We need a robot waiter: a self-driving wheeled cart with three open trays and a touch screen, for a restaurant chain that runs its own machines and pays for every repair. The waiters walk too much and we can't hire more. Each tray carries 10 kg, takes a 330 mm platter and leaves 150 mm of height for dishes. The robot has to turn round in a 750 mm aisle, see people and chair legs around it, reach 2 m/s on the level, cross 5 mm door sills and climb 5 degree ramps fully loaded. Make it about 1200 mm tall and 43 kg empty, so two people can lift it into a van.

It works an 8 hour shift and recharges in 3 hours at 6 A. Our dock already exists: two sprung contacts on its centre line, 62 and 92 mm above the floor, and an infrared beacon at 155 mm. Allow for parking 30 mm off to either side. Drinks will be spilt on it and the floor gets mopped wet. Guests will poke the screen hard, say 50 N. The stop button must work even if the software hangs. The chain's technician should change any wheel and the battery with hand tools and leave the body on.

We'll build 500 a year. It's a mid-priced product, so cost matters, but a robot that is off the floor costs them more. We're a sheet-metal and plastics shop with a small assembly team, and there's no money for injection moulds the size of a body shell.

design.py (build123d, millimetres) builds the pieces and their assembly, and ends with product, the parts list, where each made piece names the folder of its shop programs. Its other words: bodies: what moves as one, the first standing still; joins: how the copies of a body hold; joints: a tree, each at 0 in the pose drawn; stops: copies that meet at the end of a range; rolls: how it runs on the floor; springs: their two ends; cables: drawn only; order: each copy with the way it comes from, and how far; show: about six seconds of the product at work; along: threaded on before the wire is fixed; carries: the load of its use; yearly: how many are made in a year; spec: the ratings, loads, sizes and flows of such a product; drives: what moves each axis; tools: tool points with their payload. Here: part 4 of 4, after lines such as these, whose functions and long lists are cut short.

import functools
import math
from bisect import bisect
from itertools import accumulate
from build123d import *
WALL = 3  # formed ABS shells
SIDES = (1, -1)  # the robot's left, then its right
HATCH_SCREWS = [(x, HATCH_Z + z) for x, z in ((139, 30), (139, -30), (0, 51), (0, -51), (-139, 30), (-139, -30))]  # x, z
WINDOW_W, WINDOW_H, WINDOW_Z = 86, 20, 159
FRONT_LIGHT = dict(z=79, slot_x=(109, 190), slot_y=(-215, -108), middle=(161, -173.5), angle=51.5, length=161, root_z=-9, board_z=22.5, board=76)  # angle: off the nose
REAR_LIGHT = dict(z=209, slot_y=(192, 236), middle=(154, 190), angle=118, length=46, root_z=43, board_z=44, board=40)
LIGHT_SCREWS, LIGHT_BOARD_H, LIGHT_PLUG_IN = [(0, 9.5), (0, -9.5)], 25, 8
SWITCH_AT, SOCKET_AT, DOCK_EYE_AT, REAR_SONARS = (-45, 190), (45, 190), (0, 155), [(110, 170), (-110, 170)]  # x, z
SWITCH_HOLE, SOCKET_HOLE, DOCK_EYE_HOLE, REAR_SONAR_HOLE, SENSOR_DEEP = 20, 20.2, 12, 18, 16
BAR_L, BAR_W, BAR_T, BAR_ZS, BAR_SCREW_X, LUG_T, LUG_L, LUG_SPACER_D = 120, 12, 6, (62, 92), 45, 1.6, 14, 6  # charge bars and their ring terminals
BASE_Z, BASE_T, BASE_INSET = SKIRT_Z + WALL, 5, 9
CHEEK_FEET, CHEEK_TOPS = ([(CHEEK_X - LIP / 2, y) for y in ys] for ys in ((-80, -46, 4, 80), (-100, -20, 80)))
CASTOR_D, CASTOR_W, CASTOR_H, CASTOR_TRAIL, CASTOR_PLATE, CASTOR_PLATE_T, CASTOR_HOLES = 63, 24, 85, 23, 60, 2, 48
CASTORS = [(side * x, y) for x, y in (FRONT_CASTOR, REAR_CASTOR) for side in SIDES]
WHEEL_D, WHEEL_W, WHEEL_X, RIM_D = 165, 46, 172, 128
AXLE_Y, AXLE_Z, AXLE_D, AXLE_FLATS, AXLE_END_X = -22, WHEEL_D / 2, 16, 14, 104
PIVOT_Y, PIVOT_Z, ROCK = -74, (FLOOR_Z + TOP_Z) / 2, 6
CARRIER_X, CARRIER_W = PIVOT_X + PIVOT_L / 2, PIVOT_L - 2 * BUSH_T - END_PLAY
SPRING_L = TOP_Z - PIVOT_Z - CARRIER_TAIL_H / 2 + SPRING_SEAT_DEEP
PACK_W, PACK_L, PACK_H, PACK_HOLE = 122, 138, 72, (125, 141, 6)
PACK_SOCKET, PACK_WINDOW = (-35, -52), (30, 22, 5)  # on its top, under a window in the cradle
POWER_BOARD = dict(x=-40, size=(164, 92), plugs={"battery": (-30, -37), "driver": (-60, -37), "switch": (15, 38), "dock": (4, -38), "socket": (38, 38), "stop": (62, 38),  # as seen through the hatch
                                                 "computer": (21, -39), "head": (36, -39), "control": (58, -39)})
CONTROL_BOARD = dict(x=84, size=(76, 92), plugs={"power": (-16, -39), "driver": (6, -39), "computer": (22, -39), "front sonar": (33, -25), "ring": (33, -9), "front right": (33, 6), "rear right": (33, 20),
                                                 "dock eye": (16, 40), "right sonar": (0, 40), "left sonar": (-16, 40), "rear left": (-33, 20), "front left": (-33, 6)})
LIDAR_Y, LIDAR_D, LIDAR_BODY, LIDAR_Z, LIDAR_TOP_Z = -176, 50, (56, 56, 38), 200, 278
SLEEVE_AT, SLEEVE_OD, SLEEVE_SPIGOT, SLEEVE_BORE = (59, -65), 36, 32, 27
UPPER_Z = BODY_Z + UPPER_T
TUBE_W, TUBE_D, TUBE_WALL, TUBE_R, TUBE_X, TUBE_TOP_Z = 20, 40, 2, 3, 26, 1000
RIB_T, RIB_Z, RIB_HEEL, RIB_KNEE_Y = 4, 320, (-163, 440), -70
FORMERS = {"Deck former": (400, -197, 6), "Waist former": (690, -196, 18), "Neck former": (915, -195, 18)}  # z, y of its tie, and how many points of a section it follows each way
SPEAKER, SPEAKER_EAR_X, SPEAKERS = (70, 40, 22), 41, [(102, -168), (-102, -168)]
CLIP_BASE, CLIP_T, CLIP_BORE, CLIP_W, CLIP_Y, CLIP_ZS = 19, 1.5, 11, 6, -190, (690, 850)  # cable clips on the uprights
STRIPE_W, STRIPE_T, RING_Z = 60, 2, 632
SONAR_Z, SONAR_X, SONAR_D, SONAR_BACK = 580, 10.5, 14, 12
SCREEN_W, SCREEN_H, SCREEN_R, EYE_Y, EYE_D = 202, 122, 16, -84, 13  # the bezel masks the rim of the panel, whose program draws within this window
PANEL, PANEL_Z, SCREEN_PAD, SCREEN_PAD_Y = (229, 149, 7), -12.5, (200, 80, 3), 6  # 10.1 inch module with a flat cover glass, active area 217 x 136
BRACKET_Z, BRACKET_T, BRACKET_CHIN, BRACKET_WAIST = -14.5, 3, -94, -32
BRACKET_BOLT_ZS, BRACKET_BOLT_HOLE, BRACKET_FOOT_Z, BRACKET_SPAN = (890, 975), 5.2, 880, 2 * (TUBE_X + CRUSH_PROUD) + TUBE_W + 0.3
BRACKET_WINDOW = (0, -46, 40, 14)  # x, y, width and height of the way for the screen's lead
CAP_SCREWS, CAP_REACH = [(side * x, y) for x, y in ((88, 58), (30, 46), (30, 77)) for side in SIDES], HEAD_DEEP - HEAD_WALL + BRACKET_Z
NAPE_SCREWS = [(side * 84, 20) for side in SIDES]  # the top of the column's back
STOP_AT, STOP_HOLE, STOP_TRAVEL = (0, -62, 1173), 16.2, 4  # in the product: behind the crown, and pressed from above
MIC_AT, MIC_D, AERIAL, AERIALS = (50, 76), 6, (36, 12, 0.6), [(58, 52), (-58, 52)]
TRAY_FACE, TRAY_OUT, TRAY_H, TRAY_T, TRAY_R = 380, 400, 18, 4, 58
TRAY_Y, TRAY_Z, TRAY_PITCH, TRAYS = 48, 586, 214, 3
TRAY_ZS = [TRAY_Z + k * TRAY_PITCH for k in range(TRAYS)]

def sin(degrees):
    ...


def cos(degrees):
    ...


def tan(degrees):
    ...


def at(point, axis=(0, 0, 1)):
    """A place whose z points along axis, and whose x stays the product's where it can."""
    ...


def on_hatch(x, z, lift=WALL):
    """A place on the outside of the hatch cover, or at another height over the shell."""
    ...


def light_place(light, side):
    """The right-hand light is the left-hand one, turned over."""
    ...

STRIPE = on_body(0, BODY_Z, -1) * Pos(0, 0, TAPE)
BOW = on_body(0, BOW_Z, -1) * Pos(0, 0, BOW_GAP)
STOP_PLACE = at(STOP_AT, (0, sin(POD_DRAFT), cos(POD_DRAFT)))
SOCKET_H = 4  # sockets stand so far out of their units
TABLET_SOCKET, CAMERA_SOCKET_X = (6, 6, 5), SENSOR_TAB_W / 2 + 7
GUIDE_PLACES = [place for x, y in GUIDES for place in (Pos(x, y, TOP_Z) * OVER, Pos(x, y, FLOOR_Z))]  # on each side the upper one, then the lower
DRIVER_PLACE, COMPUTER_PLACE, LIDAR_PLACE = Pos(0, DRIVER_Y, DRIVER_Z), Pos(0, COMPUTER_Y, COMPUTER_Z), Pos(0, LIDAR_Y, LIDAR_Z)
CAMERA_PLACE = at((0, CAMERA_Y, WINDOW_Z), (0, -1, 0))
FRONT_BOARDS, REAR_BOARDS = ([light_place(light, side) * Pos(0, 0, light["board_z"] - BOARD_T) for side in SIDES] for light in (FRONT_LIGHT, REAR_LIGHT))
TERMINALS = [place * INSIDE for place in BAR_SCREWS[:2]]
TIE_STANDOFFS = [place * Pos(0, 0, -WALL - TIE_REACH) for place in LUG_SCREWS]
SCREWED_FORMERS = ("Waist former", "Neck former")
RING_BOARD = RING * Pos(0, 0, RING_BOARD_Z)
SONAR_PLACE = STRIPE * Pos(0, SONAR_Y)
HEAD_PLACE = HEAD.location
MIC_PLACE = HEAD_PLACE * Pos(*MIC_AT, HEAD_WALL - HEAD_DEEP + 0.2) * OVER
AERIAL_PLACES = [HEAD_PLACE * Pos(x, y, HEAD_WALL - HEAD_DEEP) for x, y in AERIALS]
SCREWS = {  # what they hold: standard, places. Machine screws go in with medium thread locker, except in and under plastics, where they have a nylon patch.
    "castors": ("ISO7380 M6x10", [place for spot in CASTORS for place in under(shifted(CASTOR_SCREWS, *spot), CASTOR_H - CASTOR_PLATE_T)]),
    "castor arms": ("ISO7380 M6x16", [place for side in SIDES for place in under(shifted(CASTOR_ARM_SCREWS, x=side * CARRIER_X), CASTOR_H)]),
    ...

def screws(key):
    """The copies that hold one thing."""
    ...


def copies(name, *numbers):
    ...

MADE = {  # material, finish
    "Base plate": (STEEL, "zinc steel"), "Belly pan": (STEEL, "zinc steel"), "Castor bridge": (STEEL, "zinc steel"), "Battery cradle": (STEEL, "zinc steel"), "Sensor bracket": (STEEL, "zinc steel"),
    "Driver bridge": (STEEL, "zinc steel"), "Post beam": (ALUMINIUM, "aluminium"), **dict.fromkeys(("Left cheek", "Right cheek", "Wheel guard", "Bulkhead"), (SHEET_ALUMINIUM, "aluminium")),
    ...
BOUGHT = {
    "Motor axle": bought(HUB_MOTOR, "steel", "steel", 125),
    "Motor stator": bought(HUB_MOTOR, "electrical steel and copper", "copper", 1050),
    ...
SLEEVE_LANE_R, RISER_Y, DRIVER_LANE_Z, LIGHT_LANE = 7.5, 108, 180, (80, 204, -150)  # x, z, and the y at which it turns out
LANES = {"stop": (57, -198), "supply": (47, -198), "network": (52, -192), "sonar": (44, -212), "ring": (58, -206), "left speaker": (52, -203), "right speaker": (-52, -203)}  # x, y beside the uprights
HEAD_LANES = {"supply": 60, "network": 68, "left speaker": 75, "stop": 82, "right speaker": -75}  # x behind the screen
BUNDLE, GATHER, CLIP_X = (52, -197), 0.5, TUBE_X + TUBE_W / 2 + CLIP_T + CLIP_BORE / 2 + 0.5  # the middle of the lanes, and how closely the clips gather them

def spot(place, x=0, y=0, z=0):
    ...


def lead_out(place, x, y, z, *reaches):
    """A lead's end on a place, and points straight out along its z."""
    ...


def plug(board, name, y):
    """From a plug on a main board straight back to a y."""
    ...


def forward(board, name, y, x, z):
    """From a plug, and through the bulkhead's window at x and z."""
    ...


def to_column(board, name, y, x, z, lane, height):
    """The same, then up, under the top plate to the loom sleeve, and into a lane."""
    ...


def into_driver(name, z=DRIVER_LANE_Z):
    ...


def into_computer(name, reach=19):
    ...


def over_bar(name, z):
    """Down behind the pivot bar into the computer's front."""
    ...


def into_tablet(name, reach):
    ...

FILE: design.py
def up_sleeve(name, z):
    """From a height in the chassis through the loom sleeve, and into a lane of the column."""
    turn, (x, y) = 72 * list(LANES).index(name), LANES[name]
    u, v = SLEEVE_AT[0] + SLEEVE_LANE_R * cos(turn), SLEEVE_AT[1] + SLEEVE_LANE_R * sin(turn)
    return [(u, v, z), (u, v, RIB_Z), (x, y, RIB_HEEL[1] + (38 if name == "network" else 30))]


def up_neck(name):
    """Gathered through two clips on an upright, then into the head."""
    x, y = LANES[name]
    u, v = math.copysign(CLIP_X + (abs(x) - BUNDLE[0]) * GATHER, x), CLIP_Y + (y - BUNDLE[1]) * GATHER
    return [(u, v, CLIP_ZS[0] - 30), (u, v, CLIP_ZS[1] + 15), (x, y, BRACKET_FOOT_Z + 20), (x, y, TUBE_TOP_Z - 12), spot(HEAD_PLACE, HEAD_LANES[name], -70, -26)]


def into_light(board, light):
    return lead_out(board, light["board"] / 2 - LIGHT_PLUG_IN, 0, 0, -18)[::-1]


def cable(d, *corners, finish="black rubber"):
    """A cable on the frame through corners, each bent at three and a half diameters."""
    corners = [Vector(corner) for corner in corners]
    ways = [(b - a).normalized() for a, b in zip(corners, corners[1:])]
    through = [(corners[0], ways[0])]
    for corner, before, after in zip(corners[1:], ways, ways[1:]):
        reach = max(3.5 * d * tan(before.get_angle(after) / 2), d)
        through += [(corner - before * reach, before), (corner + after * reach, after)]
    through = [pair for pair, last in zip([*through, (corners[-1], ways[-1])], [None, *through]) if not last or (pair[0] - last[0]).length > 1e-3]
    return {"d": d, "finish": finish, "through": [["frame", numbers(point), numbers(way)] for point, way in through]}


def numbers(vector):
    return [round(value, 3) for value in vector]


def motor_lead(side, hand):
    """It loops from the hollow axle through the cheek, with slack for the rocker."""
    x = side * (AXLE_END_X - 21)
    lead = cable(6, (side * AXLE_END_X, AXLE_Y, AXLE_Z), (x, AXLE_Y, AXLE_Z), (x, AXLE_Y, DRIVER_LANE_Z - 15), *into_driver(hand, DRIVER_LANE_Z - 15))
    lead["through"][0][0] = f"{hand} carrier"
    del lead["through"][1]
    return lead


def front_light_lead(side, hand, board, y, x, z):
    (lane, height, turn), end = LIGHT_LANE, into_light(board, FRONT_LIGHT)
    return cable(3, *forward(CONTROL_BOARD, f"front {hand}", y, x, z), (x, RISER_Y, height - 40), (side * lane, RISER_Y - 30, height), (side * lane, turn, height), (end[0].X, end[0].Y, height), *end)


def hatch_lead(d, where, deep, board, name, y, low):
    """It hangs in a loop down to z = low, so that the cover can be held a hand's length off."""
    start, end = spot(on_hatch(*where), 0, 0, -deep), plug(board, name, y)[::-1]
    return cable(d, start, (start.X, y, start.Z), (start.X, y, low), (end[0].X, y, low), *end)


def dock_lead(terminal, pin, finish):
    """From a charge bar's terminal to its pin of the plug."""
    start, end = spot(terminal, -LUG_L, 0, 2.1), plug(POWER_BOARD, "dock", 200)[0] + Vector(pin, 0, 0)
    aside = start.X - 17 + 2 * pin
    return cable(3, start, (aside, start.Y, start.Z), (aside, 228, 108), (aside, 222, end.Z), (aside, 192, end.Z), (end.X, 174, end.Z), end, finish=finish)


HANDS = ("left", "right")
PACK_TOP = (*PACK_SOCKET, BASE_Z + PACK_H + SOCKET_H)
CABLES = [
    *(motor_lead(side, hand) for side, hand in zip(SIDES, HANDS)),
    cable(7.5, *forward(POWER_BOARD, "battery", 190, 30, 104)[:-1], (30, 112, 104), (30, 92, 165), (30, 30, 165), (-60, 30, 165), (-60, -24, 165), (*PACK_SOCKET, 165), PACK_TOP, finish="red rubber"),  # its slack lets the pack down to be unplugged
    cable(7.5, *forward(POWER_BOARD, "driver", 190, 62, 104), (62, 60, DRIVER_LANE_Z), *into_driver("supply"), finish="red rubber"),
    hatch_lead(5, SOCKET_AT, WALL + 13.5, POWER_BOARD, "socket", 208, 110),
    hatch_lead(4, SWITCH_AT, 22, POWER_BOARD, "switch", 214, 100),
    *(dock_lead(place, pin, finish) for place, pin, finish in zip(TERMINALS, (2.5, -2.5), ("black rubber", "red rubber"))),
    cable(4, *to_column(POWER_BOARD, "stop", 198, -10, 102, "stop", 208), *up_neck("stop"), *(spot(HEAD_PLACE, x, y, -24) for x, y in ((100, -20), (100, 36), (60, 52), (0, 66))), spot(STOP_PLACE, 0, -6.9, -31)),
    cable(4, *forward(POWER_BOARD, "computer", 176, 19, 113), *into_computer("supply", 14)),
    cable(4, *to_column(POWER_BOARD, "head", 176, 4, 110, "supply", 218), *up_neck("supply"), *into_tablet("supply", 17)),
    cable(4, *plug(POWER_BOARD, "control", 170), *plug(CONTROL_BOARD, "power", 170)[::-1]),
    cable(4, *forward(CONTROL_BOARD, "driver", 172, -72, 112), (-72, 60, DRIVER_LANE_Z), *into_driver("control"), finish="grey rubber"),
    cable(4, *forward(CONTROL_BOARD, "computer", 180, -25, 113), *into_computer("control", 14), finish="grey rubber"),
    cable(3.5, *to_column(CONTROL_BOARD, "front sonar", 186, -42, 106, "sonar", 190), (*LANES["sonar"], SONAR_Z), *lead_out(SONAR_PLACE, 0, 0, -SONAR_BACK - SOCKET_H, -15)[::-1], finish="grey rubber"),
    cable(3.5, *to_column(CONTROL_BOARD, "ring", 192, -52, 101, "ring", 196), (*LANES["ring"], RING_Z), *lead_out(RING_BOARD, 0, 0, -6.6, -24)[::-1], finish="grey rubber"),
    *(front_light_lead(side, hand, board, y, x, z) for side, hand, board, (y, x, z) in zip(SIDES, HANDS, FRONT_BOARDS, ((203, 70, 122), (198, -82, 102)))),
    *(cable(3, *plug(CONTROL_BOARD, f"rear {hand}", y), *into_light(board, REAR_LIGHT)) for hand, board, y in zip(HANDS, REAR_BOARDS, (190, 175))),
    *(hatch_lead(3, where, SENSOR_DEEP, CONTROL_BOARD, f"{hand} sonar", y, low) for hand, where, y, low in zip(HANDS, REAR_SONARS, (224, 210), (118, 96))),
    hatch_lead(3, DOCK_EYE_AT, SENSOR_DEEP, CONTROL_BOARD, "dock eye", 219, 106),
    cable(4, *lead_out(LIDAR_PLACE * at((0, LIDAR_BODY[1] / 2, 12), (0, 1, 0)), 0, 0, SOCKET_H, 40), *over_bar("lidar", 190)),
    cable(4, *lead_out(CAMERA_PLACE, CAMERA_SOCKET_X, 0, -SOCKET_H, -50), (6, -130, WINDOW_Z), *over_bar("camera", WINDOW_Z)),
    cable(5, *over_bar("head", 170)[::-1], *up_sleeve("network", 200), *up_neck("network"), *into_tablet("network", 23), finish="blue rubber"),
    *(cable(3, *lead_out(Pos(x, y, UPPER_Z), 0, 0, SPEAKER[2] + SOCKET_H, 30), (*LANES[f"{hand} speaker"], RIB_HEEL[1] + 30), *up_neck(f"{hand} speaker"), *into_tablet(f"{hand} speaker", 29)) for hand, (x, y) in zip(HANDS, SPEAKERS)),
    cable(1, *lead_out(HEAD_PLACE, *BRACKET_WINDOW[:2], PANEL_Z - 1.5, -12), *into_tablet("screen", 10), finish="white plastic"),
    cable(2, *lead_out(HEAD_PLACE, 0, EYE_Y, BRACKET_Z, -9), *into_tablet("camera", 14)),
    cable(1.5, *lead_out(MIC_PLACE, 0, 0, 0, -8), *(spot(HEAD_PLACE, x, y, -31.3) for x, y in ((100, 70), (100, 41), (54, 41))), *into_tablet("microphone", 8)),
    *(cable(1.2, *lead_out(place, 0, 0, AERIAL[2], 5), *(spot(HEAD_PLACE, side * x, y, z) for x, y, z in ((106, 48, -34), (106, 30, -34), (60, 30, -34), (48, 53, -34), (12, 53, -30))), *into_tablet(f"{hand} aerial", 8))
      for side, hand, place in zip(SIDES, HANDS, AERIAL_PLACES)),
]


# ---------------------------------------------------------------- order of assembly

ABOVE, BELOW, FRONT, REAR = (0, 0, 1), (0, 0, -1), (0, -1, 0), (0, 1, 0)
STATOR_PARTS, ROTOR_PARTS = ("Motor axle", "Motor stator", "Motor encoder"), ("Motor hub", "Motor cover", "Motor magnets", "Tyre")


def axis_of(place, way=1):
    return numbers(Plane(place).z_dir * way)


def put(names, way=None, travel=30):
    names = [names] if isinstance(names, str) else names
    return {"put": names, **({"from": list(way), "travel": travel} if way else {})}


def fasten(key, part=slice(None), deep=0):
    """A step for each direction that a set of screws comes from."""
    ways = {}
    for name, place in list(zip(screws(key), SCREWS[key][1]))[part]:
        ways.setdefault(tuple(axis_of(place)), []).append(name)
    return [put(names, way, float(SCREWS[key][0].split("x")[1]) + 2 + deep) for way, names in ways.items()]


def unit(name, steps, way, travel):
    """Built aside, then put in as one."""
    return [{"group": name, "steps": steps}, put(f"@{name}", way, travel)]


def pair(k):
    return 2 * k - 1, 2 * k


def four(k):
    return range(4 * k - 3, 4 * k + 1)


def stator_side(k):
    return [f"{name}-{k}" for name in STATOR_PARTS] + copies("Hub bearing inner ring", *pair(k))


def rotor_side(k):
    return [f"{name}-{k}" for name in ROTOR_PARTS] + copies("Hub bearing outer ring", *pair(k))


def run(first, count):
    return range(first, first + count)


def castor_steps(n):
    return [put([f"Castor {part}-{n}" for part in ("plate", "fork", "wheel")], BELOW, 70), *fasten("castors", slice(4 * n - 4, 4 * n), CASTOR_H)]


FEET, TOPS = len(CHEEK_FEET), len(CHEEK_TOPS)
CHEEK_NUTS = [run(1 + k * (FEET + TOPS), FEET + TOPS) for k in (0, 1)]
BULKHEAD_NUTS = run(1 + 2 * (FEET + TOPS), 4)
HEAD_STANDOFFS = copies("Short clinch standoff", *four(2)) + copies("Long clinch standoff", *run(1, len(CAP_SCREWS + NAPE_SCREWS)))


def wall_steps(name, nuts, feet):
    return [put(name), put(copies("Clinch nut M5", *nuts[:feet]), ABOVE, 5), put(copies("Clinch nut M5", *nuts[feet:]), BELOW, 5)]


def guide_steps(n, way):
    return [put(f"Guide post-{n}"), put(f"Bump ring-{n}", way, 10)]


def rocker_steps(k):
    out = (SIDES[k - 1], 0, 0)
    return [put(f"Axle carrier-{k}"), put(f"Guide bush-{2 * k - 1}", out), put(f"Guide bush-{2 * k}", [-v for v in out])]


def former_steps(name, inserts):
    return unit(name.lower(), [put(f"{name}-1"), put(copies("Long insert", *inserts), REAR, 8)], REAR, 60)


def tray_steps(k):
    its = slice(4 * k - 4, 4 * k)
    return [*unit(f"tray arm {k}", [put(f"Tray arm-{k}"), put(copies("Clinch nut M4", *four(k + 1)), BELOW, 25)], REAR, 60), *fasten("arms", its),
            put(f"Tray-{k}", REAR, 420), put(screws("trays")[its], ABOVE, 2 * TRAY_H)]


def light_steps(k, name, light, n):
    place = light_place(light, SIDES[n - 1])
    return unit(f"{name} light {n}", [put(f"{name} lens-{n}"), put(f"{name} light board-{n}", axis_of(place, -1), 10), *fasten("lights", slice(2 * k, 2 * k + 2))], axis_of(place, -1), 14)


TAIL, STRIPE_AXIS, FACE, NAPE = axis_of(on_hatch(*SWITCH_AT)), axis_of(STRIPE), axis_of(HEAD_PLACE), axis_of(HEAD_PLACE, -1)
ORDER = [
    put("Base plate-1"),
    *unit("driver bridge", [put("Driver bridge-1"), put(copies("Nose stop", 1, 2), FRONT, 10), put(copies("Clinch nut M4", *four(1)), BELOW, 20), put("Motor driver-1", ABOVE), *fasten("driver")], ABOVE, 60),
    *unit("castor bridge", [put("Castor bridge-1"), put(copies("Clinch nut M6", *run(1, 8)), ABOVE, 5), put(copies("Tail stop", 1, 2), REAR, 10), put(copies("Pillar", 1, 2), ABOVE), *fasten("pillars"),
                            *unit("bulkhead", [*wall_steps("Bulkhead-1", BULKHEAD_NUTS, 2), put(copies("Short clinch standoff", *run(9, 8)), FRONT, 12)], ABOVE, 20), *fasten("bulkhead feet")], ABOVE, 60),
    *fasten("bridges"), put(["Power board-1", "Control board-1"], REAR, 20), *fasten("boards"),
    *unit("cradle", [put("Battery cradle-1"), put(copies("Short clinch standoff", *four(1)), BELOW, 12), put("Pack pad-1", BELOW, 80), put("Navigation computer-1", ABOVE), *fasten("computer")], ABOVE, 90),
    *fasten("cradle"),
    *(step for hand, nuts in zip(HANDS, CHEEK_NUTS) for step in unit(f"{hand} cheek", wall_steps(f"{hand.title()} cheek-1", nuts, FEET), ABOVE, 130)), *fasten("cheek feet"),
    *(step for n in (2, 4) for step in unit(f"guide {n}", guide_steps(n, ABOVE), ABOVE, 30)), *fasten("guide feet"), put(copies("Spring", 2, 4), ABOVE, 100),
    put("Pivot bar-1", FRONT, 60),
    *(step for k, (side, hand) in enumerate(zip(SIDES, HANDS), 1)
      for step in [put(f"Pivot washer-{k}", (side, 0, 0)), *unit(f"{hand} rocker", rocker_steps(k), ABOVE, 170), put(f"Shoulder screw-{k}", (side, 0, 0), 62)]),
    put(copies("Spring", 1, 3), ABOVE),  # all four are free until the top plate is pressed down on them
    *(step for k, hand in enumerate(HANDS, 1) for step in unit(f"{hand} guard", [put(f"Wheel guard-{k}"), put(copies("Clinch nut M4", *pair(8 + k)), BELOW, 5)], ABOVE, 30)), *fasten("guard feet"),
    *unit("top", [put("Top plate-1"), put("Post beam-1", BELOW), *fasten("post beam"), *(step for n in (1, 3) for step in unit(f"guide {n}", guide_steps(n, BELOW), BELOW, 30)), *fasten("guide tops"),
                  *unit("sensors", [put("Sensor bracket-1"), put("Lidar-1", ABOVE, 45), *fasten("lidar"), put("Depth camera-1", FRONT), *fasten("camera")], BELOW, 50), *fasten("sensor bracket"),
                  put("Lidar collar-1", ABOVE, 40)], ABOVE, 100),
    *fasten("top plate"), *fasten("guard tops"),
    *unit("skirt", [put("Skirt-1"), put(copies("Charge bar", 1, 2), REAR), *fasten("bars"), put(copies("Terminal spacer", 1, 2), axis_of(TERMINALS[0]), 10), put(copies("Ring terminal", 1, 2), FRONT), *fasten("terminals")], BELOW, 130),
    *fasten("skirt"),
    *unit("chassis shell", [put("Chassis shell-1"), put(copies("Insert", *range(1, 7)), TAIL, 5),
                            *(step for k, (name, light, n) in enumerate((name, light, n) for name, light in (("Front", FRONT_LIGHT), ("Rear", REAR_LIGHT)) for n in (1, 2)) for step in light_steps(k, name, light, n))], ABOVE, 240),
    *fasten("chassis shell"),
    *unit("fascia", [put("Fascia panel-1"), put("Trim band-1", FRONT, 130), put("Sensor window-1", REAR, 12)], FRONT, 130), *fasten("fascia"),
    put(copies("Slot post", *four(1)), ABOVE), put("Loom sleeve-1", ABOVE), put("Sleeve collar-1", ABOVE, 45),
    *unit("column frame", [put("Upper plate-1"), put(copies("Cross tube", 1, 2), ABOVE), put(copies("Tie", 4, 5), ABOVE),
                           *unit("mast", [put("Arm pad-1"), put(copies("Upright", 1, 2), FRONT), *(put(copies("Crush sleeve", *pair(k)), (SIDES[k - 1], 0, 0)) for k in (1, 2)),
                                          put(copies("Arm pad", 2, 3), REAR), put(copies("Tie", 1, 2, 3), FRONT, 50)], ABOVE, 30), put(copies("Rib", 1, 2), ABOVE, 40),
                           put(copies("Speaker", 1, 2), ABOVE), *fasten("speakers"), put(copies("Well standoff", *four(1)), ABOVE), *(put(copies("Cable clip", *pair(k)), (SIDES[k - 1], 0, 0)) for k in (1, 2)),
                           *(put(f"Shell standoff-{n}", axis_of(place), 10) for n, place in enumerate(TIE_STANDOFFS, 1))], ABOVE, 30),
    *fasten("frame"),
    # The white shells and the deck are bonded into one body, which lifts off with its trim and its lights
    *unit("body", [put("Deck liner-1"), put("Deck surround-1", ABOVE, 330),
                   *unit("column front", [put("Column front-1"), *(step for k, name in enumerate(SCREWED_FORMERS, 1) for step in former_steps(name, pair(k))), put("Front sonar-1", [-v for v in STRIPE_AXIS], 15)], FRONT, 120),
                   put("Deck former-1", BELOW, 130), put("Stripe-1", STRIPE_AXIS), put("Ring housing-1", STRIPE_AXIS), put("Ring light board-1", STRIPE_AXIS), put("Ring diffuser-1", STRIPE_AXIS),
                   *unit("ring cap", [put("Ring cap-1"), put(copies("Long insert", 5, 6), [-v for v in STRIPE_AXIS], 8)], STRIPE_AXIS, 30), *fasten("ring"), put("Bow tie-1", axis_of(BOW))], ABOVE, 760),
    *fasten("formers"), put(copies("Sealing washer", *four(1)), ABOVE), *fasten("well"), *fasten("lugs"),
    *unit("head", [put("Head bezel-1"), put(["Touch screen-1", "Head camera-1"], NAPE),
                   *unit("head bracket", [put("Head bracket-1"), put(HEAD_STANDOFFS, FACE), put("Screen pad-1", FACE)], NAPE, 30), *fasten("bezel"),
                   put("Screen computer-1", NAPE), *fasten("tablet")], ABOVE, 180),
    *fasten("head"),
    put("Column back-1", REAR, 120), *fasten("column back"), *fasten("nape"),
    *unit("head cap", [put("Head cap-1"), put(["Stop button body-1", "Stop button head-1"], axis_of(STOP_PLACE)), {"put": ["Stop button nut-1"], "path": [[0, 0, -12], [0, -80, 0]]},
                       {"put": ["Stop button contacts-1"], "path": [[0, 0, -6], [0, -80, 0]]}, put(["Microphone-1", *copies("Aerial", 1, 2)], FACE)], REAR, 50),
    *fasten("head cap"),
    *(step for k in (1, 2, 3) for step in tray_steps(k)),
    {"put": copies("Tray mat", 1, 2, 3), "path": [[0, 0, TRAY_H], [0, 420, 0]]},
    # With the robot on a stand: what wears or is serviced goes in last, and comes out with all else in place
    put(copies("Castor arm", 1, 2), BELOW, 70), *fasten("castor arms", deep=60), *(step for n in four(1) for step in castor_steps(n)),
    *(put(stator_side(k) + rotor_side(k), BELOW, 150) for k in (1, 2)), put(copies("Axle clamp", 1, 2), BELOW, 60), *fasten("clamps"),
    put("Battery pack-1", BELOW, 80), put("Belly pan-1", BELOW), *fasten("belly pan"),
    *unit("hatch", [put("Hatch cover-1"), put([*copies("Rear sonar", 1, 2), "Dock receiver-1"], TAIL), put(["Main switch body-1", "Main switch rocker-1"], TAIL),
                    put("Charge socket-1", [-v for v in TAIL]), put("Socket nut-1", TAIL)], TAIL, 30), *fasten("hatch"),
]

TRAY_LOAD = 10  # kg
WHEEL_SPEED = round(math.degrees(2000 / AXLE_Z))  # degrees a second at 2 m/s
CORNERS = ("front left", "front right", "rear left", "rear right")

product = {
    "name": "Food delivery robot",
    "yearly": 500,
    "pieces": {**{name: {"folder": name.lower().replace(" ", "_"), "material": material, "finish": finish} for name, (material, finish) in MADE.items()}, **BOUGHT},
    "bodies": {
        "frame": ["Base plate-1"],
        **{f"{hand} carrier": [f"Axle carrier-{k}", f"Axle clamp-{k}", f"Castor arm-{k}", f"Castor plate-{k}", *copies("Guide bush", *pair(k)), *stator_side(k),
                               *(name for key in ("clamps", "castor arms", "castors") for name in screws(key)[4 * k - 4:4 * k])] for k, hand in enumerate(HANDS, 1)},
        **{f"{hand} wheel": rotor_side(k) for k, hand in enumerate(HANDS, 1)},
        **{f"{corner} fork": [f"Castor fork-{k}"] for k, corner in enumerate(CORNERS, 1)},
        **{f"{corner} roller": [f"Castor wheel-{k}"] for k, corner in enumerate(CORNERS, 1)},
        "stop button": ["Stop button head-1"],
        "rocker": ["Main switch rocker-1"],
    },
    "joins": [
        # MIG fillet welds; the frame is powder coated as one
        *([name, "Upper plate-1", "weld"] for name in copies("Cross tube", 1, 2) + copies("Upright", 1, 2) + copies("Rib", 1, 2) + copies("Tie", 4, 5)),
        *([f"Rib-{k}", name, "weld"] for k in (1, 2) for name in (f"Upright-{k}", *copies("Cross tube", 1, 2))),
        *([name, f"Upright-{k}", "weld"] for k in (1, 2) for name in copies("Arm pad", 1, 2, 3) + copies("Tie", 1, 2, 3) + copies("Crush sleeve", *pair(k))),
        *([f"Guide bush-{n}", f"Axle carrier-{k}", "press"] for k in (1, 2) for n in pair(k)),
        *([f"Bump ring-{n}", f"Guide post-{n}", "press"] for n in four(1)), ["Lidar collar-1", "Lidar-1", "press"], ["Sleeve collar-1", "Loom sleeve-1", "press"],
        *([name, "Battery cradle-1", "press"] for name in copies("Short clinch standoff", *four(1))),
        *([name, "Head bracket-1", "press"] for name in HEAD_STANDOFFS),
        *([name, "Bulkhead-1", "press"] for name in copies("Short clinch standoff", *run(9, 8)) + copies("Clinch nut M5", *BULKHEAD_NUTS)),
        *([name, f"{hand.title()} cheek-1", "press"] for hand, nuts in zip(HANDS, CHEEK_NUTS) for name in copies("Clinch nut M5", *nuts)),
        *([name, "Castor bridge-1", "press"] for name in copies("Clinch nut M6", *run(1, 8))),
        *([name, host, "press"] for k, host in enumerate(["Driver bridge-1", *copies("Tray arm", 1, 2, 3)], 1) for name in copies("Clinch nut M4", *four(k))),
        *([name, f"Wheel guard-{k}", "press"] for k in (1, 2) for name in copies("Clinch nut M4", *pair(8 + k))),
        *([name, "Chassis shell-1", "press"] for name in copies("Insert", *run(1, len(HATCH_SCREWS)))),
        *([name, f"{host}-1", "press"] for k, host in enumerate([*SCREWED_FORMERS, "Ring cap"], 1) for name in copies("Long insert", *pair(k))),
        # Methacrylate adhesive; it fills the lap all round the deck, so that a spill runs off outside
        *([name, "Deck liner-1", "glue"] for name in ("Deck surround-1", "Column front-1")),
        *([f"{name}-1", "Column front-1", "glue"] for name in FORMERS), ["Deck former-1", "Deck surround-1", "glue"],
        *([name, "Hatch cover-1", "snap"] for name in [*copies("Rear sonar", 1, 2), "Dock receiver-1", "Main switch body-1"]),
        *([name, "Chassis shell-1", "glue"] for name in copies("Front lens", 1, 2) + copies("Rear lens", 1, 2)),
        *([name, "Fascia panel-1", "glue"] for name in ("Trim band-1", "Sensor window-1")),
        *([f"Cable clip-{n}", f"Upright-{k}", "glue"] for k in (1, 2) for n in pair(k)),
        *([name, "Column front-1", "glue"] for name in ("Stripe-1", "Bow tie-1", "Front sonar-1")),
        *([name, "Head cap-1", "glue"] for name in ["Microphone-1", *copies("Aerial", 1, 2)]),
        ["Stripe-1", "Deck surround-1", "glue"],
        ["Pack pad-1", "Battery cradle-1", "glue"], ["Screen pad-1", "Head bracket-1", "glue"], *([name, "Head bezel-1", "glue"] for name in ("Touch screen-1", "Head camera-1")),
        *([f"Tray mat-{k}", f"Tray-{k}", "rests"] for k in (1, 2, 3)),
    ],
    "joints": [
        *({"name": f"{hand} suspension", "type": "hinge", "on": "frame", "moves": f"{hand} carrier", "at": [side * CARRIER_X, PIVOT_Y, PIVOT_Z], "axis": [1, 0, 0], "range": [-ROCK, ROCK]} for side, hand in zip(SIDES, HANDS)),
        *({"name": f"{hand} wheel", "type": "hinge", "on": f"{hand} carrier", "moves": f"{hand} wheel", "at": [side * WHEEL_X, AXLE_Y, AXLE_Z], "axis": [1, 0, 0]} for side, hand in zip(SIDES, HANDS)),
        *({"name": f"{corner} swivel", "type": "hinge", "on": body, "moves": f"{corner} fork", "at": [x, y, CASTOR_H], "axis": [0, 0, 1]}
          for corner, body, (x, y) in zip(CORNERS, ("left carrier", "right carrier", "frame", "frame"), CASTORS)),
        *({"name": f"{corner} castor", "type": "hinge", "on": f"{corner} fork", "moves": f"{corner} roller", "at": [x, y + CASTOR_TRAIL, CASTOR_D / 2], "axis": [1, 0, 0]} for corner, (x, y) in zip(CORNERS, CASTORS)),
        {"name": "stop button", "type": "slide", "on": "frame", "moves": "stop button", "at": numbers(STOP_PLACE.position), "axis": axis_of(STOP_PLACE, -1), "range": [0, STOP_TRAVEL]},
        {"name": "main switch", "type": "hinge", "on": "frame", "moves": "rocker", "at": numbers(on_hatch(*SWITCH_AT).position), "axis": [-1, 0, 0], "range": [0, 20]},
    ],
    "stops": [{"joint": f"{hand} suspension", "at": way * ROCK, "between": [f"Axle carrier-{k}", f"Bump ring-{n}"]} for k, hand in enumerate(HANDS, 1) for way, n in zip(SIDES, pair(k))],

    "springs": [{"copy": f"Spring-{n}", "from": ["frame", numbers(place.position)], "to": [f"{HANDS[place.position.X < 0]} carrier", numbers(spot(place, z=SPRING_L))]} for n, place in enumerate(GUIDE_PLACES, 1)],
    "drives": [{"joint": f"{hand} wheel", "by": [f"Motor stator-{k}", f"Motor magnets-{k}"], "rated": 6, "peak": 12, "speed": WHEEL_SPEED, "brake": False} for k, hand in enumerate(HANDS, 1)],
    "rolls": {"along": [0, -1, 0], "wheels": [*([f"{hand} wheel", f"Tyre-{k}"] for k, hand in enumerate(HANDS, 1)), *([f"{corner} castor", f"Castor wheel-{k}"] for k, corner in enumerate(CORNERS, 1))]},
    "tools": [{"on": f"Tray-{k}", "at": [0, TRAY_Y, z + TRAY_T], "payload_kg": TRAY_LOAD} for k, z in enumerate(TRAY_ZS, 1)],
    "carries": [{"on": [f"Tray-{k}"], "newtons": round(9.81 * TRAY_LOAD)} for k in (1, 2, 3)],
    # Rails
    #   25.9 V, 24 A peak: battery pack, by 2.5 mm2 cores and the 25 A fuse on the power board. The charge socket and the dock's bars feed it, 6 A, each through two diodes that keep it dead.
    #   Motor supply, 25.9 V, 20 A peak: the power board's 30 A changeover relay to the motor driver, which charges through a resistor until a second relay bridges that.
    #     The changeover's coil hangs on the main switch and on one contact of the stop button; behind a diode a capacitor holds it in for 2 s, while the driver brakes.
    #     At rest it lays a resistor across the driver's supply, so the motors brake without power: loaded, on 5 degrees, the robot creeps at 0.4 m/s.
    #   12 V, 3 A, twice: step-down converters on the power board, behind the main switch. One feeds the navigation computer, the other the screen computer, the control board and the lights.
    #   5 V, 0.2 A and 3.3 V, 0.1 A: regulators on the control board, for the sonars and the dock receiver, and for its own chips.
    # Loads
    #   Hub motors, 10 A peak each from the supply, with Hall sensors and encoders: one lead each to the driver, which brakes them electrically; the control board commands it by CAN.
    #   Stop button: four cores to the power board. Its second contact carries 12 V on to the driver's quick-stop input, with no program between; when that falls, as it also does
    #     with the main switch off or a charger in the socket, the driver brakes at 1.5 m/s2, from 2 m/s in 1.3 s. The control board reads that line, the motor supply, the bars and the socket.
    #   Lidar and depth camera: USB, with their supply, to the navigation computer, which has a serial lead to the control board and a network lead to the screen computer.
    #   Sonars: RS485 and 5 V from the control board. Dock receiver: an input of the control board. Corner lights and the ring light's red, green and blue: its transistor outputs, on 12 V.
    #   The control board's RS485, CAN and serial lines have a TVS array at each of their plugs.
    #   Touch screen, head camera, microphone, speakers and aerials: the screen computer.
    # Mean draw: 23 W on the 12 V rails, which is 25.5 W from the pack, 8 W for the driver, 1.8 W for the relays, and 24 W of driving for a third of the time: 43 W, or 8 h on 90 % of the pack.
    "cables": CABLES,
    "order": ORDER,
    "show": [
        {"light": True, "seconds": 0.5},
        {"move": {"roll": 600}, "seconds": 2.4},
        {"move": {f"{corner} swivel": 180 for corner in CORNERS}, "seconds": 0.8},
        {"move": {"roll": 0}, "seconds": 2},
        {"move": {"stop button": STOP_TRAVEL}, "seconds": 0.3},
    ],
    "spec": {"size": [None, None, 1200], "grams": 43000, "volts": 25.9, "watts": 43, "run_hours": 8},
}
